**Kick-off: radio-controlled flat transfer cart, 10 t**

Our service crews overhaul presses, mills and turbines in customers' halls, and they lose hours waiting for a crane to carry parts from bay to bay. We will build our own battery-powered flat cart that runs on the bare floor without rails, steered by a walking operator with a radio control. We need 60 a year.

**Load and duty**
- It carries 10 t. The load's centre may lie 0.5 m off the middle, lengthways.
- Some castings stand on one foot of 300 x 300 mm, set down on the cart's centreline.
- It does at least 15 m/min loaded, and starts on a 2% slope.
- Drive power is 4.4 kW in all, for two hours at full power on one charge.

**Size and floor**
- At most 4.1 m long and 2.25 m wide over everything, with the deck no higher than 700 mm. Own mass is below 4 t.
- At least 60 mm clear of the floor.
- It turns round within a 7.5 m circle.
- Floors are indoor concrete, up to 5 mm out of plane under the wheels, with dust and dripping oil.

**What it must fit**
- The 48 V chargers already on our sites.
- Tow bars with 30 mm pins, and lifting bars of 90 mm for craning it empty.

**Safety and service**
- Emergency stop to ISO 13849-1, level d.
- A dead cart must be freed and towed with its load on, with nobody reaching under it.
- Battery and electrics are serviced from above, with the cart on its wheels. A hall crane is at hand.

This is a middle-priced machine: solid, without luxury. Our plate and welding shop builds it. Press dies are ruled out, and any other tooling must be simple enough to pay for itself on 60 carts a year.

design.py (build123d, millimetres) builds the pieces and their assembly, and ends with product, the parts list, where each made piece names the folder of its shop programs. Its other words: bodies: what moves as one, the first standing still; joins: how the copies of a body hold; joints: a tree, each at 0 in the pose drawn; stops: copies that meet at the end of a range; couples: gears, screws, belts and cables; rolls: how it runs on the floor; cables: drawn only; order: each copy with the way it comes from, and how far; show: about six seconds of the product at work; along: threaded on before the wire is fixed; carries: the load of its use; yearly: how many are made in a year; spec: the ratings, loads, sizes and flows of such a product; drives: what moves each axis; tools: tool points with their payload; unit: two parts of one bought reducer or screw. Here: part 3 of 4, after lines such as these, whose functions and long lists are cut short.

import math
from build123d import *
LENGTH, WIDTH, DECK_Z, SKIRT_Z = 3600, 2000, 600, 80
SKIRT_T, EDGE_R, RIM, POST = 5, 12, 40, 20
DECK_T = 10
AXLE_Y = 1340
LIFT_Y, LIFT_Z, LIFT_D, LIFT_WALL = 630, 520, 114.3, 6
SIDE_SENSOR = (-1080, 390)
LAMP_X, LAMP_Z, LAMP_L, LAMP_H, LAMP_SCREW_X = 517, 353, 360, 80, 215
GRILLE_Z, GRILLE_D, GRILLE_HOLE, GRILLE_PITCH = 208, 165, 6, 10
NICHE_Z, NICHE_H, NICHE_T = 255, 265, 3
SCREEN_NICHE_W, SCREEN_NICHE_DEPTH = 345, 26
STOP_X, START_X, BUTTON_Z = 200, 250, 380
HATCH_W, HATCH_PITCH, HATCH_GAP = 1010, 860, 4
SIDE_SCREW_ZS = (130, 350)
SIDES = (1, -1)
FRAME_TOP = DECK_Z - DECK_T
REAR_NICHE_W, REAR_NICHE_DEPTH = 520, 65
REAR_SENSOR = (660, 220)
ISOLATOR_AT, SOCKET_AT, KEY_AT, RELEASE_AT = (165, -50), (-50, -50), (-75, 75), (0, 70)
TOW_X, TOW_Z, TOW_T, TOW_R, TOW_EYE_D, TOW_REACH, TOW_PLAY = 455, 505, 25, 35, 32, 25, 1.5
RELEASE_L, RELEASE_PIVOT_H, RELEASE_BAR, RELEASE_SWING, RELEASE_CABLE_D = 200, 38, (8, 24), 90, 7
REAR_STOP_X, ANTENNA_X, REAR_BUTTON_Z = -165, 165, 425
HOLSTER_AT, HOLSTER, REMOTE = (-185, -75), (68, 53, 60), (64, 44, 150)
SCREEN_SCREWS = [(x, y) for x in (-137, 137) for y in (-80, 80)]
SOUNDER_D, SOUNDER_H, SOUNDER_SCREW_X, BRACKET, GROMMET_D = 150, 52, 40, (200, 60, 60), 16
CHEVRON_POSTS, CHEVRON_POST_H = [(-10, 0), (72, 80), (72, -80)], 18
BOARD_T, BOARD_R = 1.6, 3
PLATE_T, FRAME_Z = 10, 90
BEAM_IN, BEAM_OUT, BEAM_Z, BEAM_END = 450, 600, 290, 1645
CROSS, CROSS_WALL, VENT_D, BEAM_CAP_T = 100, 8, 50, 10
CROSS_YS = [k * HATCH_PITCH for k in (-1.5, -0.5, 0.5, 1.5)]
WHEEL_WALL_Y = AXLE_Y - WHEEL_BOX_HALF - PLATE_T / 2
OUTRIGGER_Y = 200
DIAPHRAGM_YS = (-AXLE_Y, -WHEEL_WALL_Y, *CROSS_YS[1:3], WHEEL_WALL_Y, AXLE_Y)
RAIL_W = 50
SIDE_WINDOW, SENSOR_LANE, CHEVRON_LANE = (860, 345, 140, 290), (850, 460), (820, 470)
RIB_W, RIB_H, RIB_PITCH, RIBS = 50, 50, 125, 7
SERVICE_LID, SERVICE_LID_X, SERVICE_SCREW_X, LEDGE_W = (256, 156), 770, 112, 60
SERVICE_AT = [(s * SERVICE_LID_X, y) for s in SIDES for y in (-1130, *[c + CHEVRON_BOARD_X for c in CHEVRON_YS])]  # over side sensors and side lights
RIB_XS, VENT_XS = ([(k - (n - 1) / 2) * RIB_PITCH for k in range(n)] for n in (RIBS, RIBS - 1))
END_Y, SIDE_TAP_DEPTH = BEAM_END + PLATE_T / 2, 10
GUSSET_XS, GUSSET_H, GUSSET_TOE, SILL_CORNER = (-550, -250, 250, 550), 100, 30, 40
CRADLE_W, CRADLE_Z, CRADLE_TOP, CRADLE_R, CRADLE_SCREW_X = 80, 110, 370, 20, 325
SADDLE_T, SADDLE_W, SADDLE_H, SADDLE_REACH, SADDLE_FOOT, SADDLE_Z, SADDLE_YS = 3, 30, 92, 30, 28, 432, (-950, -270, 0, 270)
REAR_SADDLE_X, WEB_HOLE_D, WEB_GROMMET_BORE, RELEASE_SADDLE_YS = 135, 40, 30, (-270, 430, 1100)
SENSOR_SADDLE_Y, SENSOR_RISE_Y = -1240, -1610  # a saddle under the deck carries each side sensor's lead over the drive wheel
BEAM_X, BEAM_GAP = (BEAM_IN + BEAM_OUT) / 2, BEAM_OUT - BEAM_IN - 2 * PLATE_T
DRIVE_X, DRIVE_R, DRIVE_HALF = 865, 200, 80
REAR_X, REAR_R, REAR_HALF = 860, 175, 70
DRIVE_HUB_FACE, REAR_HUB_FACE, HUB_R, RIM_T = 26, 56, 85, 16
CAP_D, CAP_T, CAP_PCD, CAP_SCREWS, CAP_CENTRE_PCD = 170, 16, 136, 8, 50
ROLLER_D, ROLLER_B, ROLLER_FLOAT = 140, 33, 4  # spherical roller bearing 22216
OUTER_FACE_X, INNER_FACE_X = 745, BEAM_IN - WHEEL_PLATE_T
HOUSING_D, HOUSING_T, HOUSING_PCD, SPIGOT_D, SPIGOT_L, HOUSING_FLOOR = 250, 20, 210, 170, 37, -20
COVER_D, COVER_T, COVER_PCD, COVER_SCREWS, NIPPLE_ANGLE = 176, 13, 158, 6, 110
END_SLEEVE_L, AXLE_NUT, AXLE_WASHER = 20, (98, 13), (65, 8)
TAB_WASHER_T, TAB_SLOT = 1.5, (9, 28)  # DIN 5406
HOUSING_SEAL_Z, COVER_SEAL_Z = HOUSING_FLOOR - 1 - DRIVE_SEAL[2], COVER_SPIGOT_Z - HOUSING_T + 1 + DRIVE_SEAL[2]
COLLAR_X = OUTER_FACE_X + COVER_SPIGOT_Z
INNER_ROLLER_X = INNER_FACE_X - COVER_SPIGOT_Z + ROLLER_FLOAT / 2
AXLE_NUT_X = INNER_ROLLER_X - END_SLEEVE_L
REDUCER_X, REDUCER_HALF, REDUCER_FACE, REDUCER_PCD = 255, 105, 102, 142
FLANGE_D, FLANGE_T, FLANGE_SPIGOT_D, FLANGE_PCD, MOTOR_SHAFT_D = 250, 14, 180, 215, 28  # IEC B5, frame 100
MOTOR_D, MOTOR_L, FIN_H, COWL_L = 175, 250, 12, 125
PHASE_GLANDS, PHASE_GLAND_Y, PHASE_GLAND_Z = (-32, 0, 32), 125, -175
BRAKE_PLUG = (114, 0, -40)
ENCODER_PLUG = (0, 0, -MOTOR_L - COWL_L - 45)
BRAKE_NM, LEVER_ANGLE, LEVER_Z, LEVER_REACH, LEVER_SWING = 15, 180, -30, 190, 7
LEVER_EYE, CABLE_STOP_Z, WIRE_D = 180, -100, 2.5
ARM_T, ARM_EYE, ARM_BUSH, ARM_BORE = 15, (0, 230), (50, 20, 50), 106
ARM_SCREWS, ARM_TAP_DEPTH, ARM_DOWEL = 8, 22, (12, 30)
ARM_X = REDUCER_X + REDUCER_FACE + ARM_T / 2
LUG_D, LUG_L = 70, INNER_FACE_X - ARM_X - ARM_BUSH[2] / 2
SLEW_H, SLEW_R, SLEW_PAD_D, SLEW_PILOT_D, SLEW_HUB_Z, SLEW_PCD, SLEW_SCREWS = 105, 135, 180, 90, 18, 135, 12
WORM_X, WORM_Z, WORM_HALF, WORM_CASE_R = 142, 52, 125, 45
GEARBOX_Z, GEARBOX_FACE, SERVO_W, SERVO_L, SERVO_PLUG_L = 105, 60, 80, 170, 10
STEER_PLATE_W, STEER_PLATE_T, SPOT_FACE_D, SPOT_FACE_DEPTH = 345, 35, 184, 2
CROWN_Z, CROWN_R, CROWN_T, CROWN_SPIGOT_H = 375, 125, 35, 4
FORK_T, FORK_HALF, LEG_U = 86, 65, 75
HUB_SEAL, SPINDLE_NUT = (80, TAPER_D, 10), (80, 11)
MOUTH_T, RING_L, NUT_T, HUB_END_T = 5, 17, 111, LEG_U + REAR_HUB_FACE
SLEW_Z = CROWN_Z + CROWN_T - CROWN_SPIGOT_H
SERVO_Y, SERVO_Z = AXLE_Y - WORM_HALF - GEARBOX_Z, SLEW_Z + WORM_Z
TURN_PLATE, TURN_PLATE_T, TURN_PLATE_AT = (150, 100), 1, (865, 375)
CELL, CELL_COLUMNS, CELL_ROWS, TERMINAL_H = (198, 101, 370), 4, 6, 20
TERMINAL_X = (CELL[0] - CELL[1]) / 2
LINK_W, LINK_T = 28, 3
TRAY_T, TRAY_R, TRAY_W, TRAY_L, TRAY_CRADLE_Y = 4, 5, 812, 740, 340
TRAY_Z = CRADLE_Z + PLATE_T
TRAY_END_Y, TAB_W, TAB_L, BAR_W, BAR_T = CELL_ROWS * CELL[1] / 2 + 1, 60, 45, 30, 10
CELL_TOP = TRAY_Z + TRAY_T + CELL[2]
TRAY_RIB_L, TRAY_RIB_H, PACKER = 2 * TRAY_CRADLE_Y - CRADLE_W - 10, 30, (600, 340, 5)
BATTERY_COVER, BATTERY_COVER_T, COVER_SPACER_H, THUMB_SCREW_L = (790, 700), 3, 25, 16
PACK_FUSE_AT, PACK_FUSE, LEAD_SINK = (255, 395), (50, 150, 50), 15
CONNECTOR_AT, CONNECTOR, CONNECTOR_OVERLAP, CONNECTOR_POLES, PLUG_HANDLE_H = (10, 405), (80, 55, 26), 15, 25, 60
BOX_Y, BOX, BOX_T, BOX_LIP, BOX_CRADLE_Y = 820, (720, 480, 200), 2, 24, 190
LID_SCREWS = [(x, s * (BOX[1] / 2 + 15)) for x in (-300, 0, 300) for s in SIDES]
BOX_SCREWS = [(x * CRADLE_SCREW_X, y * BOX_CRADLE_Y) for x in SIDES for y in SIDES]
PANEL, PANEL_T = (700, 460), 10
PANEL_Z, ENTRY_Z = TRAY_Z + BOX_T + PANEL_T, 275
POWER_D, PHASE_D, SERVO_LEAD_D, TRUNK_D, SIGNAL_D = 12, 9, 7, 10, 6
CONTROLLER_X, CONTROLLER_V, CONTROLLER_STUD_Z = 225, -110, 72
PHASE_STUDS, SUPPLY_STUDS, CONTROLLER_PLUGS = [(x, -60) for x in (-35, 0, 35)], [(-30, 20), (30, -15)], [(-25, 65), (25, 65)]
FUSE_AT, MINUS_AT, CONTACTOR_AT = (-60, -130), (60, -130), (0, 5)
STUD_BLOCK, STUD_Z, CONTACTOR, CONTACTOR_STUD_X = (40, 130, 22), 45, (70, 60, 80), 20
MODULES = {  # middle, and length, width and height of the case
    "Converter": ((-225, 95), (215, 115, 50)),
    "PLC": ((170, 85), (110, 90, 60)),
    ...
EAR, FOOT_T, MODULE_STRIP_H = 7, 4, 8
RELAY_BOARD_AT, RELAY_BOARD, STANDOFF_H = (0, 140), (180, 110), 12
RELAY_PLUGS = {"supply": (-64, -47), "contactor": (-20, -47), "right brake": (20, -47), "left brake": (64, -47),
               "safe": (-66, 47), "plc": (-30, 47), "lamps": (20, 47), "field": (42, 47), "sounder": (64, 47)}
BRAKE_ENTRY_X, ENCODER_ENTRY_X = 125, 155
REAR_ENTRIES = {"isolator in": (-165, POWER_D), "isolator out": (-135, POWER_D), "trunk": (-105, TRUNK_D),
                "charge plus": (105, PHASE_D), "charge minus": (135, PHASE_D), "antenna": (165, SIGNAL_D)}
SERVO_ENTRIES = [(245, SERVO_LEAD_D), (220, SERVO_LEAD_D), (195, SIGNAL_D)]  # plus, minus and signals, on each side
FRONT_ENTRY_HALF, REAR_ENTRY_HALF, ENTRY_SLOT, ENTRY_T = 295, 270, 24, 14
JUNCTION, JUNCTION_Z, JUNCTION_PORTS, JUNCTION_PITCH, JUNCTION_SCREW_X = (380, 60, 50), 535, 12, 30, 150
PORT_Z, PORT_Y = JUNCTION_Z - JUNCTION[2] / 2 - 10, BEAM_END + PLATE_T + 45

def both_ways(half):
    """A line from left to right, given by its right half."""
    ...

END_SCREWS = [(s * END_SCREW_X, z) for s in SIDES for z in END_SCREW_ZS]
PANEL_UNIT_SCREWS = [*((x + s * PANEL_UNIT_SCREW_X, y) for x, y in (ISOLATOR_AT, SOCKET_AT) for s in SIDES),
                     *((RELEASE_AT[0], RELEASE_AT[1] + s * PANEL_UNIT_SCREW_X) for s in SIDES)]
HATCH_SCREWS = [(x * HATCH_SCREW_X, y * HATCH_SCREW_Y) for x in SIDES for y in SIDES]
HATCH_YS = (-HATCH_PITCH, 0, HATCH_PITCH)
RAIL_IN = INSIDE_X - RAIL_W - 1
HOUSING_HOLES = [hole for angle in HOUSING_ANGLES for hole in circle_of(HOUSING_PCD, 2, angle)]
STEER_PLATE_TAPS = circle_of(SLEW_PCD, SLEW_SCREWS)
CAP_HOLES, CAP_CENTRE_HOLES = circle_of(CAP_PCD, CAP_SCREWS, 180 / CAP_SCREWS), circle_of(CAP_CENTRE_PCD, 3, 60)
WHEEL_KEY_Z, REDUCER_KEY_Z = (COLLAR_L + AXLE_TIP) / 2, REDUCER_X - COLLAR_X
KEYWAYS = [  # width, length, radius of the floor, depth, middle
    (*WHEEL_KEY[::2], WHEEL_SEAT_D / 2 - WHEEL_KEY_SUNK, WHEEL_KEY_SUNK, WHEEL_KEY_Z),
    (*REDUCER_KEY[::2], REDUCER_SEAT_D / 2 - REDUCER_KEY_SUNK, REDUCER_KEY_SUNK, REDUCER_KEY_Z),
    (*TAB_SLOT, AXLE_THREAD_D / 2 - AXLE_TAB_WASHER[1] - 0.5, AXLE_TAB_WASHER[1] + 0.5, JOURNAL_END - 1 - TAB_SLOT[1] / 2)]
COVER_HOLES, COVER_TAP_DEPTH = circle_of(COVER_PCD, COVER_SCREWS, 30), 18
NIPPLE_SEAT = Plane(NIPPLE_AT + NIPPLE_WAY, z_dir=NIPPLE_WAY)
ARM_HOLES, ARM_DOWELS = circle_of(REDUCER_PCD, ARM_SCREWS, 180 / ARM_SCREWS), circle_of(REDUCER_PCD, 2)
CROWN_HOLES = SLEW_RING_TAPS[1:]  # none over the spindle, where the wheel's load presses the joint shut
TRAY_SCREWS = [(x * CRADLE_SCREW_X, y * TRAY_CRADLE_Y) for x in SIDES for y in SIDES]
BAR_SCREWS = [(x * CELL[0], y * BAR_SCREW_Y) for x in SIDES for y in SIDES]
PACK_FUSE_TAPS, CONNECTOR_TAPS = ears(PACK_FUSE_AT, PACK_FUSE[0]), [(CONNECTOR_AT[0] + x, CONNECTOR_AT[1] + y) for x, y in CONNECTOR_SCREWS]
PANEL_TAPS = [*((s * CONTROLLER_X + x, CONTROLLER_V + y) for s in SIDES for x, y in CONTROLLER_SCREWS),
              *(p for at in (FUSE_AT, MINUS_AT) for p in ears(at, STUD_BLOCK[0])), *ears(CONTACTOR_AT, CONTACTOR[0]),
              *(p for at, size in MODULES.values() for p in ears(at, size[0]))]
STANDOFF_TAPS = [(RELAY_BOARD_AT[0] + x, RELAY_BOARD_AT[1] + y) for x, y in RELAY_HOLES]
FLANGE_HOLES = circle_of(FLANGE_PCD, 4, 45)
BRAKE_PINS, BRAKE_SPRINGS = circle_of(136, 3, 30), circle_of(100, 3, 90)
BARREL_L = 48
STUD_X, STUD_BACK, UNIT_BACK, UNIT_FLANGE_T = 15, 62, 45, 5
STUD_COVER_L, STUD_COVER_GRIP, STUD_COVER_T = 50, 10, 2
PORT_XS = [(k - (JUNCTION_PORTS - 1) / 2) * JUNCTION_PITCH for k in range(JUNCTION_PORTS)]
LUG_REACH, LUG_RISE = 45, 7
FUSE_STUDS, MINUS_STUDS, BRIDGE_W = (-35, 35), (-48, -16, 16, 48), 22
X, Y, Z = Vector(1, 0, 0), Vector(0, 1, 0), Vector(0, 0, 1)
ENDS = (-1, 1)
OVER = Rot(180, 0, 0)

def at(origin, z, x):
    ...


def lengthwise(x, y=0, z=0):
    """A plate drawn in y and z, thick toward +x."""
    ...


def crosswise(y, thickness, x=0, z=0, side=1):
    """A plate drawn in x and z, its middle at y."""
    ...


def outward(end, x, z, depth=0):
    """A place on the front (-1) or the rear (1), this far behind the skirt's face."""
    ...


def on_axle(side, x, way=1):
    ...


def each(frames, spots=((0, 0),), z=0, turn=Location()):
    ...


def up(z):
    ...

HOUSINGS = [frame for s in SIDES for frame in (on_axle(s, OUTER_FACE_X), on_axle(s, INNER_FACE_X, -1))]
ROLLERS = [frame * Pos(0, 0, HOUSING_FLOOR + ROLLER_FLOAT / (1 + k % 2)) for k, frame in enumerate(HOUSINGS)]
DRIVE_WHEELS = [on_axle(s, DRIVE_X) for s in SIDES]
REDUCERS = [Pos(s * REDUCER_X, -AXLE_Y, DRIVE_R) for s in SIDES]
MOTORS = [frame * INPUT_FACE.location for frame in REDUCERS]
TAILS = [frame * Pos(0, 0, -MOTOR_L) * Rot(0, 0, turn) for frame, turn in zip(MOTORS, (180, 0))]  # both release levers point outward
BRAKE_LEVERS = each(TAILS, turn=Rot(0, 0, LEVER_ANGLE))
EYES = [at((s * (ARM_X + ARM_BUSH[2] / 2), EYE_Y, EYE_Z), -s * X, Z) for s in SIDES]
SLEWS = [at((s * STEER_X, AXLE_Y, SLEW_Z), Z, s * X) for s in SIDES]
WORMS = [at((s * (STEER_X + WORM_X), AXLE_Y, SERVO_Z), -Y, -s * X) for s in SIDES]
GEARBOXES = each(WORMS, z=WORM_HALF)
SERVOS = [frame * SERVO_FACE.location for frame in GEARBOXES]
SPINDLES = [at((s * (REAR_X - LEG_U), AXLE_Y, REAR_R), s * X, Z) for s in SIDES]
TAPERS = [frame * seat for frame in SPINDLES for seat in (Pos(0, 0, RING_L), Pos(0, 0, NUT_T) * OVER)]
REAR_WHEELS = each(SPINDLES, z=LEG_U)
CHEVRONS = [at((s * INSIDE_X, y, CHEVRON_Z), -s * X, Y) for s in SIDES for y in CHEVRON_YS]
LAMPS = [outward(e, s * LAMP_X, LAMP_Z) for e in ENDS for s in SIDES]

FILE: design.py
SCREEN_PANEL, REAR_PANEL = [outward(-1, 0, NICHE_Z, SCREEN_NICHE_DEPTH)], [outward(1, 0, NICHE_Z, REAR_NICHE_DEPTH)]
RELEASE = each(REAR_PANEL, [RELEASE_AT], turn=Rot(0, 0, -90))
SOUNDER_BACK = [outward(-1, -LAMP_X, GRILLE_Z, SKIRT_T + BRACKET[1])]
FRONT_BUTTONS = [outward(-1, x, BUTTON_Z) for x in (STOP_X, START_X)]
REAR_BUTTONS = [outward(1, x, REAR_BUTTON_Z) for x in (REAR_STOP_X, ANTENNA_X)]
END_SKIRTS = [at((0, e * LENGTH / 2, 0), -e * Y, e * X) for e in ENDS]
SENSORS = [*(at((s * WIDTH / 2, *SIDE_SENSOR), s * X, Z) for s in SIDES), *(outward(1, s * REAR_SENSOR[0], REAR_SENSOR[1]) for s in SIDES)]
JUNCTIONS = [at((0, e * (BEAM_END + PLATE_T), JUNCTION_Z), e * Y, -e * X) for e in ENDS]
HATCHES = [Pos(0, y, FRAME_TOP) for y in HATCH_YS]
SERVICE_LIDS = [Pos(x, y, FRAME_TOP) for x, y in SERVICE_AT]
CELL_XS, CELL_YS = ([(k - (n - 1) / 2) * pitch for k in range(n)] for n, pitch in ((CELL_COLUMNS, CELL[0]), (CELL_ROWS, CELL[1])))
END_TERMINAL_X, TERMINAL_Z = CELL_XS[-1] + TERMINAL_X, CELL_TOP + TERMINAL_H
PACK_FACE = [at((0, TRAY_END_Y + TRAY_T + PLATE_T, 0), Y, -X)]
BOX_FLOOR, PANEL_TOP = [Pos(0, BOX_Y, TRAY_Z)], [Pos(0, BOX_Y, PANEL_Z)]
GLAND_PLATES = [at((0, BOX_Y + e * BOX[1] / 2, ENTRY_Z), e * Y, X) for e in ENDS]

PLACES = {
    "Beam web": [lengthwise(s * x - PLATE_T / 2) for s in SIDES for x in (BEAM_IN + PLATE_T / 2, BEAM_OUT - PLATE_T / 2)],
    "Top flange": [at((s * BEAM_X, 0, FRAME_TOP - PLATE_T), Z, s * X) for s in SIDES],
    "Bottom flange": [Pos(s * BEAM_X, 0, BEAM_Z) for s in SIDES],
    "Diaphragm": [crosswise(y, PLATE_T, s * BEAM_X, (BEAM_Z + FRAME_TOP) / 2) for s in SIDES for y in DIAPHRAGM_YS],
    "Cross beam": [Pos(0, y, FRAME_TOP - CROSS / 2 - BEAM_CAP_T * (abs(y) < HATCH_PITCH)) for y in CROSS_YS],  # the two middle ones lie under caps
    "Cross beam cap": [Pos(0, y, FRAME_TOP - BEAM_CAP_T / 2) for y in CROSS_YS[1:3]],
    "Outrigger": [crosswise(e * OUTRIGGER_Y, PLATE_T, side=s) for s in SIDES for e in ENDS],
    "Wheel bay wall": [crosswise(e * WHEEL_WALL_Y, PLATE_T, side=s) for s in SIDES for e in ENDS],
    "End plate": [crosswise(e * END_Y, PLATE_T) for e in ENDS],
    "Sill": [at((0, e * BEAM_END, SKIRT_Z), Z, e * X) for e in ENDS],
    "Seam post": [crosswise(e * (LENGTH / 2 - SKIRT_T - PLATE_T / 2), PLATE_T, side=s) for e in ENDS for s in SIDES],
    "Deck gusset": [at((x, e * (BEAM_END + PLATE_T), FRAME_TOP), e * X, e * Y) for e in ENDS for x in GUSSET_XS],
    "Tow eye": [at((s * TOW_X, BEAM_END + PLATE_T, TOW_Z), X, Y) for s in SIDES],
    "Niche stay": [at((s * (REAR_NICHE_W / 2 + NICHE_T + SKIRT_T / 2), BEAM_END + PLATE_T, FRAME_Z), X, Y) for s in SIDES],
    "Edge rail": [at((s * (RAIL_IN + RAIL_W / 2), 0, FRAME_TOP - PLATE_T / 2), Z, Y) for s in SIDES],
    "Lifting tube": [at((s * BEAM_IN, e * LIFT_Y, LIFT_Z), s * X, Z) for s in SIDES for e in ENDS],
    "Outer wheel plate": [at((s * OUTER_FACE_X, -AXLE_Y, DRIVE_R), s * X, s * Y) for s in SIDES],
    "Inner wheel plate": [at((s * INNER_FACE_X, -AXLE_Y, DRIVE_R), -s * X, -s * Y) for s in SIDES],
    "Torque lug": each(EYES, z=-LUG_L),
    "Steering plate": each(SLEWS, z=SLEW_H - SPOT_FACE_DEPTH, turn=OVER),
    "Cradle": [Pos(0, y + e * half, CRADLE_Z) for y, half in ((0, TRAY_CRADLE_Y), (BOX_Y, BOX_CRADLE_Y)) for e in ENDS],
    "Cable saddle": [frame for s in SIDES for frame in (*(at((s * (BEAM_IN - SADDLE_REACH), y, SADDLE_Z), s * X, Z) for y in SADDLE_YS),
                                                        *(Pos(s * BEAM_X, y, BEAM_Z - SADDLE_REACH) for y in RELEASE_SADDLE_YS),
                                                        Pos(s * REAR_SADDLE_X, CROSS_YS[-1], FRAME_TOP - CROSS - SADDLE_REACH),
                                                        Pos(s * SENSOR_LANE[0], SENSOR_SADDLE_Y, FRAME_TOP - SADDLE_REACH))],
    "Deck": up(FRAME_TOP),
    "Hatch": HATCHES,
    "Hatch rib": each(HATCHES, [(x, 0) for x in RIB_XS], -RIB_H / 2, Rot(0, 0, 90)),
    "Service lid": SERVICE_LIDS,
    "Lid ledge": [at((x + e * (SERVICE_LID[0] + HATCH_GAP) / 2, y, FRAME_TOP - PLATE_T / 2), Z, e * Y) for x, y in SERVICE_AT for e in ENDS],
    "Hatch screw": each(HATCHES, HATCH_SCREWS, DECK_T) + each(SERVICE_LIDS, [(s * SERVICE_SCREW_X, 0) for s in SIDES], DECK_T),
    "Left skirt": [at((WIDTH / 2, 0, 0), -X, -Y)],
    "Right skirt": [at((-WIDTH / 2, 0, 0), X, Y)],
    "Side screw": [at((s * WIDTH / 2, e * END_Y, z), s * X, Z) for s in SIDES for e in ENDS for z in SIDE_SCREW_ZS],
    "Front skirt": END_SKIRTS[:1],
    "Rear skirt": END_SKIRTS[1:],
    "End screw": each(END_SKIRTS, END_SCREWS, turn=OVER),
    "Corner skirt": END_SKIRTS[:1],
    "Mirrored corner skirt": END_SKIRTS[:1],
    "Rear corner skirt": END_SKIRTS[1:],
    "Mirrored rear corner skirt": END_SKIRTS[1:],
    "Corner post": [at((s * WIDTH / 2, e * LENGTH / 2, SKIRT_Z), Z, -s * X if s == e else -e * Y) for s in SIDES for e in ENDS],
    "Turn plate": [outward(1, s * TURN_PLATE_AT[0], TURN_PLATE_AT[1]) for s in SIDES],
    "Screen niche": each(SCREEN_PANEL, z=-NICHE_T),
    "Rear niche": each(REAR_PANEL, z=-NICHE_T),
    "Sounder bracket": SOUNDER_BACK,
    "Holster": each(REAR_PANEL, [HOLSTER_AT], HOLSTER[1], OVER),
    "Weld post": each(CHEVRONS, CHEVRON_POSTS),
    "Chevron lens": CHEVRONS,
    "Chevron board": each(CHEVRONS, z=CHEVRON_POST_H + BOARD_T, turn=OVER),
    "Chevron screw": each(CHEVRONS, CHEVRON_POSTS, CHEVRON_POST_H + BOARD_T),

    "Bearing housing": HOUSINGS,
    "Housing screw": each(HOUSINGS, HOUSING_HOLES, HOUSING_T),
    "Bearing cover": each(HOUSINGS, z=HOUSING_T),
    "Cover screw": each(HOUSINGS, COVER_HOLES, HOUSING_T + COVER_T),
    "Housing seal": each(HOUSINGS, z=HOUSING_SEAL_Z),
    "Cover seal": each(HOUSINGS, z=HOUSING_T + COVER_SEAL_Z, turn=OVER),
    "Grease nipple": [frame * NIPPLE_SEAT.location for frame in HOUSINGS],
    "Roller bearing outer": ROLLERS,
    "Roller bearing inner": ROLLERS,
    "Locating ring": each(HOUSINGS[::2], z=HOUSING_FLOOR + 0.2),
    "Drive axle": [on_axle(s, COLLAR_X) for s in SIDES],
    "Shoulder ring": [on_axle(s, COLLAR_X) for s in SIDES],
    "Axle spacer": [on_axle(s, INNER_ROLLER_X + ROLLER_B) for s in SIDES],
    "End sleeve": [on_axle(s, AXLE_NUT_X) for s in SIDES],
    "Axle tab washer": [on_axle(s, AXLE_NUT_X, -1) for s in SIDES],
    "Axle nut": [on_axle(s, AXLE_NUT_X - TAB_WASHER_T, -1) for s in SIDES],
    "Wheel key": [Pos(s * (COLLAR_X + WHEEL_KEY_Z), -AXLE_Y, DRIVE_R + KEYWAYS[0][2]) for s in SIDES],
    "Reducer key": [Pos(s * REDUCER_X, -AXLE_Y, DRIVE_R + KEYWAYS[1][2]) for s in SIDES],
    "Drive core": DRIVE_WHEELS,
    "Drive tread": DRIVE_WHEELS,
    "Drive cap": each(DRIVE_WHEELS, z=DRIVE_HUB_FACE),
    "Drive cap screw": each(DRIVE_WHEELS, CAP_HOLES + CAP_CENTRE_HOLES, DRIVE_HUB_FACE + CAP_T),
    "Reducer case": REDUCERS,
    "Reducer output": [on_axle(s, REDUCER_X) for s in SIDES],
    "Reducer input": MOTORS,
    "Axle washer": [on_axle(s, REDUCER_X - REDUCER_HALF, -1) for s in SIDES],
    "Axle screw": [on_axle(s, REDUCER_X - REDUCER_HALF - AXLE_WASHER[1], -1) for s in SIDES],
    "Torque arm": [lengthwise(s * ARM_X - ARM_T / 2, -AXLE_Y, DRIVE_R) for s in SIDES],
    "Arm screw": each([on_axle(s, ARM_X + ARM_T / 2) for s in SIDES], ARM_HOLES),
    "Arm dowel": [at((s * (ARM_X + ARM_T / 2 - ARM_DOWEL[1]), y - AXLE_Y, DRIVE_R + z), s * X, Z) for s in SIDES for y, z in ARM_DOWELS],
    "Arm bush": EYES,
    "Eye screw": each(EYES, z=ARM_BUSH[2]),
    "Motor stator": MOTORS,
    "Motor rotor": MOTORS,
    "Motor screw": each(MOTORS, FLANGE_HOLES, -FLANGE_T, OVER),
    "Brake disc": TAILS,
    "Brake plate": TAILS,
    "Brake coil": TAILS,
    "Brake spring": each(TAILS, BRAKE_SPRINGS),
    "Brake lever": BRAKE_LEVERS,
    "Motor fan": TAILS,
    "Fan cowl": TAILS,
    "Encoder": each(TAILS, z=-COWL_L),

    "Slew case": SLEWS,
    "Slew ring": SLEWS,
    "Slew worm": WORMS,
    "Slew cap": each(WORMS, z=-WORM_HALF, turn=OVER),
    "Steering gearbox": GEARBOXES,
    "Steering stator": SERVOS,
    "Steering rotor": SERVOS,
    "Slew screw": each(SLEWS, STEER_PLATE_TAPS, SLEW_HUB_Z, OVER),
    "Fork crown": each(SLEWS, z=CROWN_Z - SLEW_Z),
    "Crown screw": each(SLEWS, CROWN_HOLES, CROWN_Z - SLEW_Z, OVER),
    "Fork leg": [lengthwise(s * (REAR_X - LEG_U - FORK_T / 2) - FORK_T / 2, AXLE_Y, REAR_R) for s in SIDES],
    "Spindle": SPINDLES,
    "Seal ring": SPINDLES,
    "Hub seal": each(SPINDLES, z=MOUTH_T + HUB_SEAL[2] + 1, turn=OVER),
    "Taper bearing cup": TAPERS,
    "Taper bearing cone": TAPERS,
    "Spindle tab washer": each(SPINDLES, z=NUT_T),
    "Spindle nut": each(SPINDLES, z=NUT_T + TAB_WASHER_T),
    "Rear core": REAR_WHEELS,
    "Rear tread": REAR_WHEELS,
    "Rear cap": each(REAR_WHEELS, z=REAR_HUB_FACE),
    "Rear cap screw": each(REAR_WHEELS, CAP_HOLES, REAR_HUB_FACE + CAP_T),

    "Battery tray": up(TRAY_Z),
    "Tray end": [at((0, e * TRAY_END_Y, TRAY_Z + TRAY_T), e * Y, -e * X) for e in ENDS],
    "Tray rib": [at((k * CELL[0], 0, TRAY_Z - TRAY_RIB_H / 2), Z, Y) for k in (-1, 0, 1)],
    "Cell packer": [at((s * (TRAY_W / 2 - TRAY_T), 0, TRAY_Z + TRAY_T + CELL[2] / 2), -s * X, Y) for s in SIDES],
    "Tray screw": each(up(TRAY_Z), TRAY_SCREWS, TRAY_T),
    "Cell": [Pos(x, y, TRAY_Z + TRAY_T) * Rot(0, 0, 180 * (row % 2)) for row, y in enumerate(CELL_YS) for x in CELL_XS],
    "Hold-down bar": [at((s * CELL[0], 0, CELL_TOP), Z, Y) for s in SIDES],

    "Bar screw": each(up(CELL_TOP), BAR_SCREWS, -TRAY_T, OVER),
    "Cover spacer": each(up(CELL_TOP), BAR_SCREWS, BAR_T),
    "Battery cover": up(CELL_TOP + BAR_T + COVER_SPACER_H),
    "Battery cover screw": each(up(CELL_TOP), BAR_SCREWS, BAR_T + COVER_SPACER_H + BATTERY_COVER_T),
    "Cell link": [*(Pos(x + CELL[0] / 2, y, TERMINAL_Z) for y in CELL_YS for x in CELL_XS[:-1]),
                  *(at(((-1) ** row * END_TERMINAL_X, y + CELL[1] / 2, TERMINAL_Z), Z, Y) for row, y in enumerate(CELL_YS[:-1]))],
    "Cable lug": [at((-END_TERMINAL_X, y, TERMINAL_Z), Z, X + Y) for y in (CELL_YS[0], CELL_YS[-1])],
    "Connector plate": PACK_FACE,
    "Pack fuse": each(PACK_FACE, [PACK_FUSE_AT]),
    "Pack fuse screw": each(PACK_FACE, PACK_FUSE_TAPS, FOOT_T),
    "Battery socket": each(PACK_FACE, [CONNECTOR_AT]),
    "Socket screw": each(PACK_FACE, CONNECTOR_TAPS, CONNECTOR[2]),
    "Battery plug": each(PACK_FACE, [(CONNECTOR_AT[0] - CONNECTOR[0], CONNECTOR_AT[1])]),
    "Terminal screw": [Pos(x + s * TERMINAL_X, y, TERMINAL_Z + LINK_T) for y in CELL_YS for x in CELL_XS for s in SIDES],

    "Control box": BOX_FLOOR,
    "Clinch nut": each(BOX_FLOOR, LID_SCREWS, BOX[2] - BOX_T, OVER),
    "Box lid": each(BOX_FLOOR, z=BOX[2] + BOX_T, turn=OVER),
    "Lid screw": each(BOX_FLOOR, LID_SCREWS, BOX[2] + BOX_T),
    "Box screw": each(PANEL_TOP, BOX_SCREWS),
    "Mounting panel": each(PANEL_TOP, z=-PANEL_T),
    "Front gland plate": GLAND_PLATES[:1],
    "Rear gland plate": GLAND_PLATES[1:],
    "Gland plate screw": [frame * Pos(s * half, 0, -BOX_T) * OVER for frame, half in zip(GLAND_PLATES, (FRONT_ENTRY_HALF, REAR_ENTRY_HALF)) for s in SIDES],
    "Motor controller": each(PANEL_TOP, [(s * CONTROLLER_X, CONTROLLER_V) for s in SIDES]),
    "Main fuse": each(PANEL_TOP, [FUSE_AT]),
    "Fuse cover": each(PANEL_TOP, [FUSE_AT], STUD_BLOCK[2]),
    "Minus bus": each(PANEL_TOP, [MINUS_AT]),
    "Contactor": each(PANEL_TOP, [CONTACTOR_AT]),
    **{name: each(PANEL_TOP, [middle]) for name, (middle, _) in MODULES.items()},
    "Panel screw": each(PANEL_TOP, PANEL_TAPS, FOOT_T),
    "Standoff": each(PANEL_TOP, STANDOFF_TAPS),
    "Relay board": each(PANEL_TOP, [RELAY_BOARD_AT], STANDOFF_H),
    "Board screw": each(PANEL_TOP, STANDOFF_TAPS, STANDOFF_H + BOARD_T),

    "Head lamp": each(LAMPS[:2], z=-SKIRT_T),
    "Tail lamp": each(LAMPS[2:], z=-SKIRT_T),
    "Lamp screw": each(LAMPS, [(s * LAMP_SCREW_X, 0) for s in SIDES]),
    "Screen": SCREEN_PANEL,
    "Screen glass": each(SCREEN_PANEL, z=5),
    "Screen screw": each(SCREEN_PANEL, SCREEN_SCREWS, -NICHE_T, OVER),
    "Grommet": SOUNDER_BACK,
    "Wall grommet": [*(at((x, -BEAM_END, z), -Y, X) for x, z in both_ways([SENSOR_LANE, CHEVRON_LANE])),
                     *(at((x, PLATE_T / 2 - WHEEL_WALL_Y, z), -Y, X) for x, z in both_ways([CHEVRON_LANE]))],
    "Web grommet": [at((s * x, SERVO_Y, SERVO_Z), way * s * X, Z) for s in SIDES for x, way in ((BEAM_IN, 1), (BEAM_OUT, -1))],
    "Sounder": each(SOUNDER_BACK, z=NICHE_T),
    "Sounder screw": each(SOUNDER_BACK, [(s * SOUNDER_SCREW_X, 0) for s in SIDES], turn=OVER),
    "Stop button": FRONT_BUTTONS[:1] + REAR_BUTTONS[:1],
    "Start button": FRONT_BUTTONS[1:],
    "Key switch": each(REAR_PANEL, [KEY_AT]),
    "Antenna": REAR_BUTTONS[1:],
    "Button nut": each(FRONT_BUTTONS + REAR_BUTTONS, z=-SKIRT_T, turn=OVER) + each(REAR_PANEL, [KEY_AT], -NICHE_T, OVER),
    "Obstacle sensor": SENSORS,
    "Sensor nut": each(SENSORS, z=-SKIRT_T, turn=OVER),
    "Isolator": each(REAR_PANEL, [ISOLATOR_AT]),
    "Charging socket": each(REAR_PANEL, [SOCKET_AT]),
    "Isolator cover": each(REAR_PANEL, [ISOLATOR_AT], STUD_COVER_GRIP - UNIT_BACK),
    "Socket cover": each(REAR_PANEL, [SOCKET_AT], STUD_COVER_GRIP - UNIT_BACK),
    "Release base": RELEASE,
    "Release lever": each(RELEASE, z=RELEASE_PIVOT_H),
    "Flange screw": each(REAR_PANEL, PANEL_UNIT_SCREWS, UNIT_FLANGE_T),
    "Flange nut": each(REAR_PANEL, PANEL_UNIT_SCREWS, -NICHE_T, OVER),
    "Junction box": JUNCTIONS,
    "Junction screw": each(JUNCTIONS, [(s * JUNCTION_SCREW_X, 0) for s in SIDES], -PLATE_T, OVER),
    "Handheld controller": [at((-HOLSTER_AT[0], LENGTH / 2 - REAR_NICHE_DEPTH + 4 + REMOTE[1] / 2, NICHE_Z - NICHE_H / 2), Z, -X)],
}


def placed(name, piece):
    return [place * piece for place in PLACES[name]]


def copies(name, share=0, of=1):
    """The names of a piece's copies, or of one of several equal shares of them."""
    each_share = len(PLACES[name]) // of
    return [f"{name}-{k + 1}" for k in range(share * each_share, (share + 1) * each_share)]


def place_of(copy):
    name, _, number = copy.rpartition("-")
    return PLACES[name][int(number) - 1]


def side_of(names, share):
    return [copy for name in names for copy in copies(name, share, 2)]


def listed(vector):
    return [round(v, 3) + 0.0 for v in vector]


# ======== Order of assembly ========
def put(names, way=1, travel=60, together=False):
    """Steps that bring copies in from a direction; 1 or -1 is each copy's own z axis."""
    steps = {}
    for copy in [names] if isinstance(names, str) else names:
        steps.setdefault(tuple(listed(place_of(copy).z_axis.direction * way if isinstance(way, int) else way)), []).append(copy)
    return [{"put": group, "from": list(direction), "travel": travel} for direction, group in steps.items()]


def along(names, *moves):
    """A step with several straight moves, from the copies' place outward."""
    return [{"put": list(names), "path": [listed(move) for move in moves]}]


def built(name, steps, way=None, travel=None):
    """A group that is built aside, and the step that puts it in."""
    return [{"group": name, "steps": steps}, {"put": [f"@{name}"], **({"from": listed(way), "travel": travel} if way else {})}]


def first(*names):
    return [{"put": list(names)}]


FRONT_CORNERS, REAR_CORNERS = ["Mirrored corner skirt-1", "Corner skirt-1"], ["Rear corner skirt-1", "Mirrored rear corner skirt-1"]


def box_beam(k):
    inner, outer = copies("Beam web", k, 2)
    return [*first(inner), *put(copies("Bottom flange", k, 2), -Z), *put(copies("Diaphragm", k, 2), Z, 320), *put(outer, SIDES[k] * X), *put(copies("Top flange", k, 2), Z)]


def weldment():
    deck_saddles = [copies("Cable saddle", k, 2)[-1] for k in range(2)]
    frame_saddles = [copy for copy in copies("Cable saddle") if copy not in deck_saddles]
    steps = [*built("left beam", box_beam(0)), *put(copies("Cross beam"), -X), *built("right beam", box_beam(1), -X, 100)]
    steps += [*put(copies("Cross beam cap"), Z), *put(copies("Cradle"), -Z, 120), *put(frame_saddles, -1), *put(copies("Inner wheel plate"), -Z, 220), *put(copies("Torque lug"))]
    steps += put(copies("Lifting tube"), 1, 180)
    for k, s in enumerate(SIDES):
        steps += put(side_of(["Outrigger", "Wheel bay wall"], k), s * X)
    steps += [*put("End plate-1", -Y), *put("End plate-2", Y), *put(copies("Outer wheel plate"), -Z, 420), *put(copies("Steering plate"), Z, 100)]
    steps += [*put(copies("Edge rail"), Z), *put(copies("Sill"), -Z), *put(copies("Deck gusset"), Z, 120), *put(copies("Seam post"), Z)]
    niche = [*first("Rear niche-1"), *put("Holster-1", Y, 80), *put(copies("Flange nut"), 1, 20)]
    steps += [*put(copies("Tow eye"), Y), *put(copies("Niche stay"), Y), *built("niche", niche, Y, 100), *put("Deck-1", Z), *put(deck_saddles + copies("Lid ledge"), -Z)]
    for k, name in enumerate(("Left skirt", "Right skirt")):
        steps += built(name.lower(), [*first(f"{name}-1"), *put(copies("Weld post", k, 2))], SIDES[k] * X, 100)
    return steps + put(FRONT_CORNERS + REAR_CORNERS, -1) + put(copies("Corner post"), -Z, 540) + put(copies("Side screw"))


def drive(k):
    out, steps = SIDES[k] * X, []
    one = lambda name: f"{name}-{k + 1}"
    for n in (2 * k + 1, 2 * k + 2):
        way = HOUSINGS[n - 1].z_axis.direction
        steps += built(f"housing {n}", [*first(f"Bearing housing-{n}"), *put(f"Housing seal-{n}"), *put(f"Grease nipple-{n}", 1, 20)], way, 300 if n % 2 else 80)
        steps += put(copies("Housing screw", n - 1, 4))
    bearing = lambda n: [f"Roller bearing outer-{n}", f"Roller bearing inner-{n}"]
    cover = lambda n, travel: [*built(f"cover {n}", [*first(f"Bearing cover-{n}"), *put(f"Cover seal-{n}", 1, 20)], HOUSINGS[n - 1].z_axis.direction, travel), *put(copies("Cover screw", n - 1, 4))]
    steps += put(one("Locating ring"), out, 300)
    steps += built(one("axle"), [*first(one("Drive axle")), *put(one("Shoulder ring"), -out, 640), *put(bearing(2 * k + 1), -out, 640),
                                 *put(one("Axle spacer"), -out, 600), *put(one("Reducer key"), Z, 30)], out, 870)
    steps += [*cover(2 * k + 1, 260), *put(bearing(2 * k + 2), -out, 300), *put(one("End sleeve"), -out, 270), *cover(2 * k + 2, 270), *put(one("Axle tab washer"), -out, 250),
              *put(one("Axle nut"), -out, 250)]
    steps += along([one("Wheel key")], Z * 20, out * 250)
    steps += built(one("drive wheel"), [*first(one("Drive core")), {"put": [one("Drive tread")], "in_place": "poured"}], out, 250)
    steps += [*put(one("Drive cap"), out, 100), *put(copies("Drive cap screw", k, 2), out, 100)]
    arm = built(one("torque arm"), [*first(one("Torque arm")), *put(one("Arm bush"), 1, 60)], out, 60)
    steps += [{"group": one("reducer"), "steps": [*first(*side_of(["Reducer case", "Reducer output", "Reducer input"], k)), *put(copies("Arm dowel", k, 2)), *arm, *put(copies("Arm screw", k, 2))]},
              *along([f"@{one('reducer')}"], -out * 245, -Z * 480)]
    steps += [*put(one("Axle washer")), *put(one("Axle screw")), *along([one("Eye screw")], -out * 100, Y * 250, Z * 250), *put(side_of(MOTOR_PARTS, k), Y, 90)]
    return steps + along(copies("Motor screw", 2 * k, 4), Y * 45, Z * 400) + along(copies("Motor screw", 2 * k + 1, 4), Y * 45, -Z * 200)


def steered_wheel(k):
    """The steering unit and the fork go in from below, the wheel through its arch."""
    one = lambda name: f"{name}-{k + 1}"
    taper = lambda n: [f"Taper bearing cup-{n}", f"Taper bearing cone-{n}"]
    fork = [*first(one("Fork leg")), *put(one("Fork crown"), Z), *put(one("Spindle"), -1, 230), *put(one("Seal ring"), 1, 150)]
    wheel = [*first(one("Rear core")), {"put": [one("Rear tread")], "in_place": "poured"}, *put(taper(2 * k + 1), -1), *put(taper(2 * k + 2), -1), *put(one("Hub seal"), 1, 30)]
    return [*put(copies("Web grommet", k, 2), -1, 30), *put(side_of(STEERING_PARTS, k), -Z, 500), *put(copies("Slew screw", k, 2), 1, 130),
            *built(one("fork"), fork, -Z, 400), *put(copies("Crown screw", k, 2)), *built(one("rear wheel"), wheel, SIDES[k] * X, 250),
            *put(one("Spindle tab washer")), *put(one("Spindle nut")), *put(one("Rear cap")), *put(copies("Rear cap screw", k, 2))]


def front_panel():
    steps = [*first("Front skirt-1"), *put(["Screen niche-1", "Sounder bracket-1"], Y), *put(copies("Head lamp"), -1), *put(copies("Lamp screw", 0, 2))]
    steps += [*put("Grommet-1", -1, 20), *along(["Sounder-1"], -Y * 3, -Z * 230), *put(copies("Sounder screw"), 1, 30)]
    steps += [*put(["Screen-1", "Screen glass-1"], -Y, 90), *put(copies("Screen screw"), 1, 30)]
    return steps + put(["Stop button-1", "Start button-1"]) + put(copies("Button nut")[:2])


def rear_panel():
    steps = [*first("Rear skirt-1"), *put(copies("Tail lamp"), -1), *put(copies("Lamp screw", 1, 2)), *put(["Stop button-2", "Antenna-1", *copies("Obstacle sensor", 1, 2)])]
    return steps + put([*copies("Button nut")[2:4], *copies("Sensor nut", 1, 2)])


def niche_units():
    """Each is wired in front of the niche, and pushed in with its leads."""
    units = (["Isolator-1", "Isolator cover-1"], ["Charging socket-1", "Socket cover-1"], ["Release base-1", "Release lever-1"], ["Key switch-1"])
    return [*(step for unit in units for step in put(unit, Y, 160)), *put(copies("Flange screw")), *put(copies("Button nut")[4:])]


def fittings():
    steps = [*put(copies("Chevron lens"), 1, 40), *put(copies("Chevron board"), -1, 30), *put(copies("Chevron screw"), 1, 30)]
    steps += [*along(copies("Wall grommet"), Y * 25, -Z * 420), *put(copies("Obstacle sensor", 0, 2)), *put(copies("Sensor nut", 0, 2))]
    steps += [*put(copies("Junction box"), 1, 160), *put(copies("Junction screw")), *niche_units()]
    steps += [*built("front panel", front_panel(), -Y, 150), *built("rear panel", rear_panel(), Y, 150), *put(copies("End screw"))]
    return steps + put(copies("Turn plate")) + along(["Handheld controller-1"], Z * 95, Y * 100)


def supply():
    units = [copy for name in ("Motor controller", "Main fuse", "Minus bus", "Contactor", *MODULES, "Standoff") for copy in copies(name)]
    panel = [*first("Mounting panel-1"), *put(units + ["Fuse cover-1"]), *put(copies("Panel screw")), *put("Relay board-1"), *put(copies("Board screw"))]
    box = [*first("Control box-1"), *put(copies("Clinch nut"), 1, 20), *put(["Front gland plate-1", "Rear gland plate-1"]), *put(copies("Gland plate screw")), *built("panel", panel, Z, 220)]
    cells = copies("Cell")
    dark = [cell for n, cell in enumerate(cells) if (n + n // CELL_COLUMNS) % 2]
    battery = [*first("Battery tray-1"), *put(copies("Tray rib"), -Z), *put(copies("Tray end"), Z, 400), *put("Connector plate-1"), *put(copies("Cell packer"), Z, 400),
               *put(dark, Z, 400), *put([c for c in cells if c not in dark], Z, 400), *put(copies("Hold-down bar")),
               *along(copies("Bar screw")[::2], -Z * 40, Y * 60), *along(copies("Bar screw")[1::2], -Z * 40, -Y * 60), *put(copies("Cover spacer")),
               *put(["Pack fuse-1", "Battery socket-1"]), *put(copies("Pack fuse screw") + copies("Socket screw")),
               *put([*copies("Cell link"), *copies("Cable lug")]), *put(copies("Terminal screw"))]
    steps = [*built("control box", box, Z, 500), *put(copies("Box screw")), *put("Box lid-1", Z, 320), *put(copies("Lid screw")), *built("battery", battery, Z, 500), *put(copies("Tray screw")),
             *put("Battery cover-1", Z, 100), *put(copies("Battery cover screw"), Z, 100), *along(["Battery plug-1"], X * 30, Z * 240)]
    for k in range(len(HATCHES)):
        steps += built(f"hatch {k + 1}", [*first(f"Hatch-{k + 1}"), *put(copies("Hatch rib", k, len(HATCHES)), -Z)], Z, 100)
    return steps + put(copies("Service lid"), Z) + put(copies("Hatch screw"))


# ======== Joins: all welds are MAG; those on the outside are ground flush ========
def joined(kind, name, *others):
    """Each of the other pieces' copies is joined to the nearest copy of the first."""
    nearest = lambda copy: min(copies(name), key=lambda c: (place_of(c).position - place_of(copy).position).length)
    return [[copy, nearest(copy), kind] for other in others for copy in copies(other)]


def welds(names, others):
    return [[a, b, "weld"] for a in names for b in others]


def joins():
    result = []
    for k, skirt in enumerate(("Left skirt-1", "Right skirt-1")):
        inner, outer = copies("Beam web", k, 2)
        outriggers = side_of(["Wheel bay wall", "Outrigger"], k)
        *saddles, hanger, deck_saddle = copies("Cable saddle", k, 2)
        saddles, low_saddles = saddles[:len(SADDLE_YS)], saddles[len(SADDLE_YS):]
        result += welds(copies("Bottom flange", k, 2), low_saddles) + welds(["Deck-1"], [deck_saddle])
        result += welds([inner, outer], side_of(["Top flange", "Bottom flange", "Diaphragm", "Lifting tube"], k) + copies("End plate"))
        result += welds([inner], copies("Cross beam") + copies("Cross beam cap") + copies("Cradle") + saddles + copies("Inner wheel plate", k, 2)) + welds([hanger], ["Cross beam-4"])
        result += welds([outer, skirt], outriggers) + welds(copies("Steering plate", k, 2), [outer, outriggers[1], "End plate-2"])
        result += welds(copies("Outer wheel plate", k, 2), [outriggers[0], "End plate-1"]) + welds(copies("Edge rail", k, 2), outriggers + ["Deck-1"])
        result += welds([skirt], side_of(["Weld post", "Corner post", "Lifting tube"], k) + copies("Sill") + ["Deck-1"]) + welds(["Deck-1"], [outer])
    for k, corners in enumerate((FRONT_CORNERS, REAR_CORNERS)):
        sill, end_plate = f"Sill-{k + 1}", f"End plate-{k + 1}"
        for corner, seam_post, corner_post in zip(corners, copies("Seam post", k, 2), copies("Corner post")[k::2]):
            result += welds([corner], ["Deck-1", sill, seam_post, corner_post]) + welds([seam_post], [sill])
        result += welds([end_plate], [sill, "Deck-1", *copies("Edge rail")]) + welds([end_plate, "Deck-1"], copies("Deck gusset", k, 2))
    result += welds(["Front skirt-1"], ["Screen niche-1", "Sounder bracket-1"]) + welds(["Rear niche-1"], ["Holster-1"])
    result += welds(["Rear niche-1", "Sill-2", "End plate-2"], copies("Niche stay")) + welds(["End plate-2", "Deck-1"], copies("Tow eye"))
    result += welds(["Battery tray-1"], copies("Tray end") + copies("Tray rib")) + welds(["Tray end-2"], ["Connector plate-1"])
    result += joined("weld", "Inner wheel plate", "Torque lug") + joined("weld", "Hatch", "Hatch rib") + joined("weld", "Cross beam", "Cross beam cap") + welds(["Deck-1"], copies("Lid ledge")) + joined("weld", "Fork crown", "Fork leg")
    result += joined("overmould", "Drive core", "Drive tread") + joined("overmould", "Rear core", "Rear tread")
    result += joined("press", "Bearing housing", "Housing seal") + joined("press", "Bearing cover", "Cover seal")
    result += joined("press", "Drive axle", "Roller bearing inner", "Drive core") + joined("press", "Torque arm", "Arm bush") + joined("press", "Reducer case", "Arm dowel")
    result += joined("press", "Fork leg", "Spindle") + joined("press", "Rear core", "Hub seal", "Taper bearing cup")
    result += joined("press", "Control box", "Clinch nut") + joined("press", "Rear niche", "Flange nut")
    result += joined("press", "Isolator", "Isolator cover") + joined("press", "Charging socket", "Socket cover") + joined("press", "Main fuse", "Fuse cover")
    result += joined("press", "Battery socket", "Battery plug")
    result += [[plate, corner, "glue"] for plate, corner in zip(copies("Turn plate"), REAR_CORNERS)]
    result += [[lens, skirt, "glue"] for k, skirt in enumerate(("Left skirt-1", "Right skirt-1")) for lens in copies("Chevron lens", k, 2)]
    return result + joined("glue", "Battery tray", "Cell packer") + [["Handheld controller-1", "Rear niche-1", "rests"]]


# ======== Harness
LANE_X, LANE_ZS, LANE_FROM, LANE_TO = BEAM_IN - 14, (398, 411, 424, 437, 450, 464), 385, -480
BOX_FRONT, BOX_REAR = BOX_Y - BOX[1] / 2, BOX_Y + BOX[1] / 2
LOOP_Z, SIDE_NAMES = 250, ("left", "right")  # short leads hang down to there, so that an end skirt can be drawn off and stood on the floor
RED, BLACK, ORANGE, GREY = "red plastic", "black plastic", "orange plastic", "grey plastic"


def cable(d, finish, *corners, bend=3.5):
    """Straight runs between the corners, bent to a radius of so many diameters."""
    points = [Vector(*p) for p in corners]
    ways = [(b - a).normalized() for a, b in zip(points, points[1:])]
    through = [(points[0], ways[0])]
    for corner, a, b in zip(points[1:], ways, ways[1:]):
        reach = bend * d * math.tan(math.radians(a.get_angle(b)) / 2)
        through += [(corner - a * reach, a), (corner + b * reach, b)] if reach > 0.5 else []
    return {"d": d, "finish": finish, "through": [["frame", listed(p), listed(way)] for p, way in [*through, (points[-1], ways[-1])]]}


def spot(frame, x, y, z):
    return tuple((frame * Pos(x, y, z)).position)


def in_box(middle, offset, height):
    return (middle[0] + offset[0], BOX_Y + middle[1] + offset[1], PANEL_Z + height)


def terminal(module, along):
    middle, size = MODULES[module]
    return in_box(middle, (along, 0), size[2] + MODULE_STRIP_H)


def board_plug(name):
    return in_box(RELAY_BOARD_AT, RELAY_PLUGS[name], STANDOFF_H + BOARD_T)


def above(point, z=ENTRY_Z):
    return (point[0], point[1], z)


def jumper(d, finish, a, b, z):
    return cable(d, finish, a, above(a, z), above(b, z), b)


def port(end, k, drop):
    """From a junction box's socket down to a height."""
    return [(PORT_XS[k], end * PORT_Y, z) for z in (PORT_Z, drop)]


def drive_cables(k):
    s, motor, controller = SIDES[k], MOTORS[k], (SIDES[k] * CONTROLLER_X, CONTROLLER_V)
    lane = lambda x, n: [(x, BOX_FRONT + 45, ENTRY_Z), (x, BOX_FRONT - 55, ENTRY_Z), (s * LANE_X, LANE_FROM, LANE_ZS[n]), (s * LANE_X, LANE_TO, LANE_ZS[n])]
    result = []
    for n, (stud, gland) in enumerate(zip(PHASE_STUDS[::-s], PHASE_GLANDS[::-s])):
        start, end = in_box(controller, stud, CONTROLLER_STUD_Z), spot(motor, gland, PHASE_GLAND_Y, PHASE_GLAND_Z)
        result.append(cable(PHASE_D, ORANGE, start, above(start), *lane(start[0], n)[1:], (end[0], end[1] + 160, end[2]), end))
    start, end = board_plug(("left brake", "right brake")[k]), spot(TAILS[k], *BRAKE_PLUG)
    result.append(cable(SIGNAL_D, GREY, start, above(start, 295), (s * BRAKE_ENTRY_X, BOX_Y - 60, 295), *lane(s * BRAKE_ENTRY_X, 3),
                        (end[0] - s * 45, end[1], LANE_ZS[3]), (end[0] - s * 45, *end[1:]), end))
    start, end = in_box(controller, CONTROLLER_PLUGS[k], CONTROLLER_STUD_Z), spot(motor, *ENCODER_PLUG)
    result.append(cable(SIGNAL_D, GREY, start, above(start, 250), (s * ENCODER_ENTRY_X, start[1] - 70, 250), *lane(s * ENCODER_ENTRY_X, 4), (end[0], end[1] + 70, end[2]), end))
    result.append(jumper(POWER_D, RED, in_box(CONTACTOR_AT, (CONTACTOR_STUD_X, 0), CONTACTOR[2] + 15), in_box(controller, SUPPLY_STUDS[0], CONTROLLER_STUD_Z), 280))
    result.append(jumper(POWER_D, BLACK, in_box(MINUS_AT, (0, MINUS_STUDS[1 + k]), STUD_Z), in_box(controller, SUPPLY_STUDS[1], CONTROLLER_STUD_Z), 256))
    plug = CONTROLLER_PLUGS[1 - k]
    result.append(jumper(4, RED, terminal("Control fuse", -6 - 5 * k), in_box(controller, (plug[0] + 10, plug[1]), CONTROLLER_STUD_Z), 262 - 30 * k))
    result.append(jumper(4, GREY, terminal("Safety relay", s * 40), in_box(controller, (plug[0] - 10, plug[1]), CONTROLLER_STUD_Z), 248))
    return result + [jumper(4, GREY, terminal("PLC", -45 + 12 * k), in_box(controller, plug, CONTROLLER_STUD_Z), 240)]


def steering_cables(k):
    """Out of the box's rear wall and through the beam's grommets to the servo, which stands still."""
    s, result = SIDES[k], []
    starts = [terminal("Steering fuse", s * 50), terminal("Steering fuse", s * 30), terminal("Terminal strip", s * 60)]
    for (x, d), finish, start, rise in zip(SERVO_ENTRIES, (RED, BLACK, GREY), starts, (-8, 0, 8)):
        plug = (spot(SERVOS[k], 0, 0, SERVO_L + SERVO_PLUG_L)[0], SERVO_Y, SERVO_Z + rise)
        result.append(cable(d, finish, start, above(start), (s * x, BOX_REAR - 40, ENTRY_Z), (s * x, SERVO_Y, ENTRY_Z), (s * x, *plug[1:]), plug))
    return result


def to_rear(entry, d, finish, start, end):
    """Out of the box's rear wall, and through a saddle under the last cross beam."""
    x, z = REAR_ENTRIES[entry][0], FRAME_TOP - CROSS - SADDLE_REACH + SADDLE_T + d / 2 + 1
    return cable(d, finish, start, above(start), (x, BOX_REAR - 40, ENTRY_Z), (x, BOX_REAR + 45, ENTRY_Z), (x, CROSS_YS[-1] - 70, z), (x, CROSS_YS[-1] + 70, z), *end)


def release_cables(k):
    """A control cable: its sheath runs under the main beam from the brake's bracket to the rear niche, and the wire in it from lever to lever."""
    s, lever_at = SIDES[k], lambda z: spot(BRAKE_LEVERS[k], LEVER_EYE, 0, z)
    stop, (ferrule, mouth) = lever_at(CABLE_STOP_Z), (spot(RELEASE[0], 0, -s * STUD_X, -back) for back in (STUD_BACK, UNIT_BACK - 10))
    lane = [(s * (BEAM_X - 30), y, BEAM_Z - SADDLE_REACH + SADDLE_T + RELEASE_CABLE_D / 2 + 0.5) for y in (-420, 1290)]
    sheath = cable(RELEASE_CABLE_D, BLACK, stop, (stop[0], stop[1] + 100, stop[2]), *lane, (ferrule[0], ferrule[1] - 85, ferrule[2]), ferrule, bend=15)
    nipple = spot(PLACES["Release lever"][0], 0, STUD_X, -RELEASE_BAR[1] / 2)
    wire = [[f"{SIDE_NAMES[k]} brake arm", listed(lever_at(LEVER_Z - 5)), listed(Y)], *sheath["through"], ["frame", listed(mouth), listed(Y)], ["release handle", listed(nipple), listed(Y)]]
    return [sheath, {"d": WIRE_D, "finish": "steel", "through": wire}]


def battery_cables():
    """Only the 130 from the plus terminal to the pack's fuse are unfused; the minus lead keeps 140 away from them."""
    minus_lug, plus_lug = (spot(frame, LUG_REACH, 0, LUG_RISE) for frame in PLACES["Cable lug"])
    fuse_top, fuse_foot = (spot(PLACES["Pack fuse"][0], 0, s * (PACK_FUSE[1] / 2 - LEAD_SINK), PACK_FUSE[2] / 2) for s in SIDES)
    (socket_minus, socket_plus), (plug_minus, plug_plus) = (
        [spot(PLACES[half][0], way * (CONNECTOR[0] / 2 - LEAD_SINK), s * CONNECTOR_POLES / 2, CONNECTOR[2] / 2) for s in SIDES] for half, way in (("Battery socket", 1), ("Battery plug", -1)))
    fuse_in, minus = in_box(FUSE_AT, (0, FUSE_STUDS[0]), STUD_Z), in_box(MINUS_AT, (0, MINUS_STUDS[0]), STUD_Z)
    turn, lane_z, y = spot(PLACES["Cable lug"][0], CELL[1] / math.sqrt(2), 0, LUG_RISE), CELL_TOP + BAR_T + POWER_D / 2 + 1, socket_plus[1]
    return [
        cable(POWER_D, RED, plus_lug, above(fuse_top, plus_lug[2]), fuse_top),
        cable(POWER_D, RED, fuse_foot, above(fuse_foot, 270), (-170, y, 270), (-110, *socket_plus[1:]), socket_plus),
        cable(POWER_D, BLACK, minus_lug, turn, (CELL_XS[1], turn[1], lane_z), (CELL_XS[1], y, lane_z), (CELL_XS[1], *socket_minus[1:]), socket_minus),
        cable(POWER_D, RED, plug_plus, (160, *plug_plus[1:]), (160, 410, 245), (fuse_in[0], 410, 245), (fuse_in[0], 520, ENTRY_Z), above(fuse_in), fuse_in),
        cable(POWER_D, BLACK, plug_minus, (185, *plug_minus[1:]), (185, 450, ENTRY_Z), (minus[0], 450, ENTRY_Z), above(minus), minus)]


def service_loop(unit, s):
    """Hangs behind the last cross beam, so that a unit can be drawn 240 out of the rear niche with its leads on."""
    x, y, z = spot(REAR_PANEL[0], unit[0] + s * STUD_X, unit[1], -STUD_BACK)
    return [(x, 1385, 140), (x, 1490, 140), (x, 1570, z), (x, y, z)]


def power_cables():
    fuse_out, spare = in_box(FUSE_AT, (0, FUSE_STUDS[1]), STUD_Z), in_box(MINUS_AT, (0, MINUS_STUDS[3]), STUD_Z)
    switched, live = (in_box(CONTACTOR_AT, (s * CONTACTOR_STUD_X, 0), CONTACTOR[2] + 15) for s in SIDES)
    return [
        to_rear("isolator in", POWER_D, RED, fuse_out, service_loop(ISOLATOR_AT, 1)),
        to_rear("isolator out", POWER_D, RED, live, service_loop(ISOLATOR_AT, -1)),
        to_rear("charge plus", PHASE_D, RED, terminal("Charge manager", 35), service_loop(SOCKET_AT, 1)),
        to_rear("charge minus", PHASE_D, BLACK, spare, service_loop(SOCKET_AT, -1)),
        jumper(PHASE_D, RED, fuse_out, terminal("Charge fuse", 14), 225),
        jumper(PHASE_D, RED, terminal("Charge fuse", -14), terminal("Charge manager", 10), 250),
        jumper(4, BLACK, spare, terminal("Charge manager", -10), 236),
        jumper(PHASE_D, RED, switched, terminal("Steering fuse", -12), 265),
        jumper(PHASE_D, BLACK, spare, terminal("Steering fuse", 10), 245),
        jumper(4, RED, live, terminal("Control fuse", 14), 250),
        jumper(4, RED, terminal("Control fuse", -16), terminal("Converter", 60), 230),
        jumper(4, BLACK, spare, terminal("Converter", 45), 240)]


def control_cables():
    strip = lambda k: terminal("Terminal strip", -70 + 20 * k)
    pairs = [(terminal("Converter", -60), strip(3.5)), (board_plug("plc"), terminal("PLC", -9)), (board_plug("field"), strip(3)),
             (terminal("PLC", 45), terminal("Radio receiver", -20)), (terminal("PLC", 30), strip(6)), (terminal("PLC", 5), terminal("Charge manager", -30)),
             (terminal("Radio receiver", 0), strip(7)), (board_plug("contactor"), in_box(CONTACTOR_AT, (0, 20), CONTACTOR[2])),
             (board_plug("lamps"), strip(5)), (board_plug("sounder"), strip(2)), (board_plug("safe"), terminal("Safety relay", -25)), (terminal("Safety relay", 10), strip(4)),
             (terminal("Safety relay", -10), in_box(CONTACTOR_AT, (0, -20), CONTACTOR[2])), (terminal("Safety relay", 25), terminal("PLC", 17))]
    puck = spot(REAR_BUTTONS[1], 0, 0, -BARREL_L)
    antenna = [(ANTENNA_X, 1620, LOOP_Z), (ANTENNA_X, PORT_Y, LOOP_Z), (ANTENNA_X, PORT_Y, REAR_BUTTON_Z), puck]
    trunk = [(-LANE_X, y, LANE_ZS[5]) for y in (LANE_FROM, -1000)]
    return [*(jumper(5, GREY, a, b, 226 + 3 * n) for n, (a, b) in enumerate(pairs)), jumper(SERVO_LEAD_D, GREY, terminal("Converter", 90), board_plug("supply"), 222),
            to_rear("antenna", SIGNAL_D, BLACK, terminal("Radio receiver", 20), antenna),
            to_rear("trunk", TRUNK_D, GREY, strip(1), [(PORT_XS[5], 1600, 410), *port(1, 5, 410)[::-1]]),
            cable(TRUNK_D, GREY, strip(0), above(strip(0), 300), (0, BOX_Y, 300), (0, BOX_FRONT + 60, ENTRY_Z), (0, BOX_FRONT - 75, ENTRY_Z), *trunk,
                  (-300, -1150, 410), (-300, -1400, 410), (PORT_XS[5], -1580, 410), *port(-1, 5, 410)[::-1])]


def end_cable(end, k, drop, back):
    """From a junction box along the end plate, and into the back of a lamp, button or sensor."""
    return cable(SIGNAL_D, GREY, *port(end, k, drop), (back[0], end * PORT_Y, drop), (back[0], end * PORT_Y, back[2]), back)
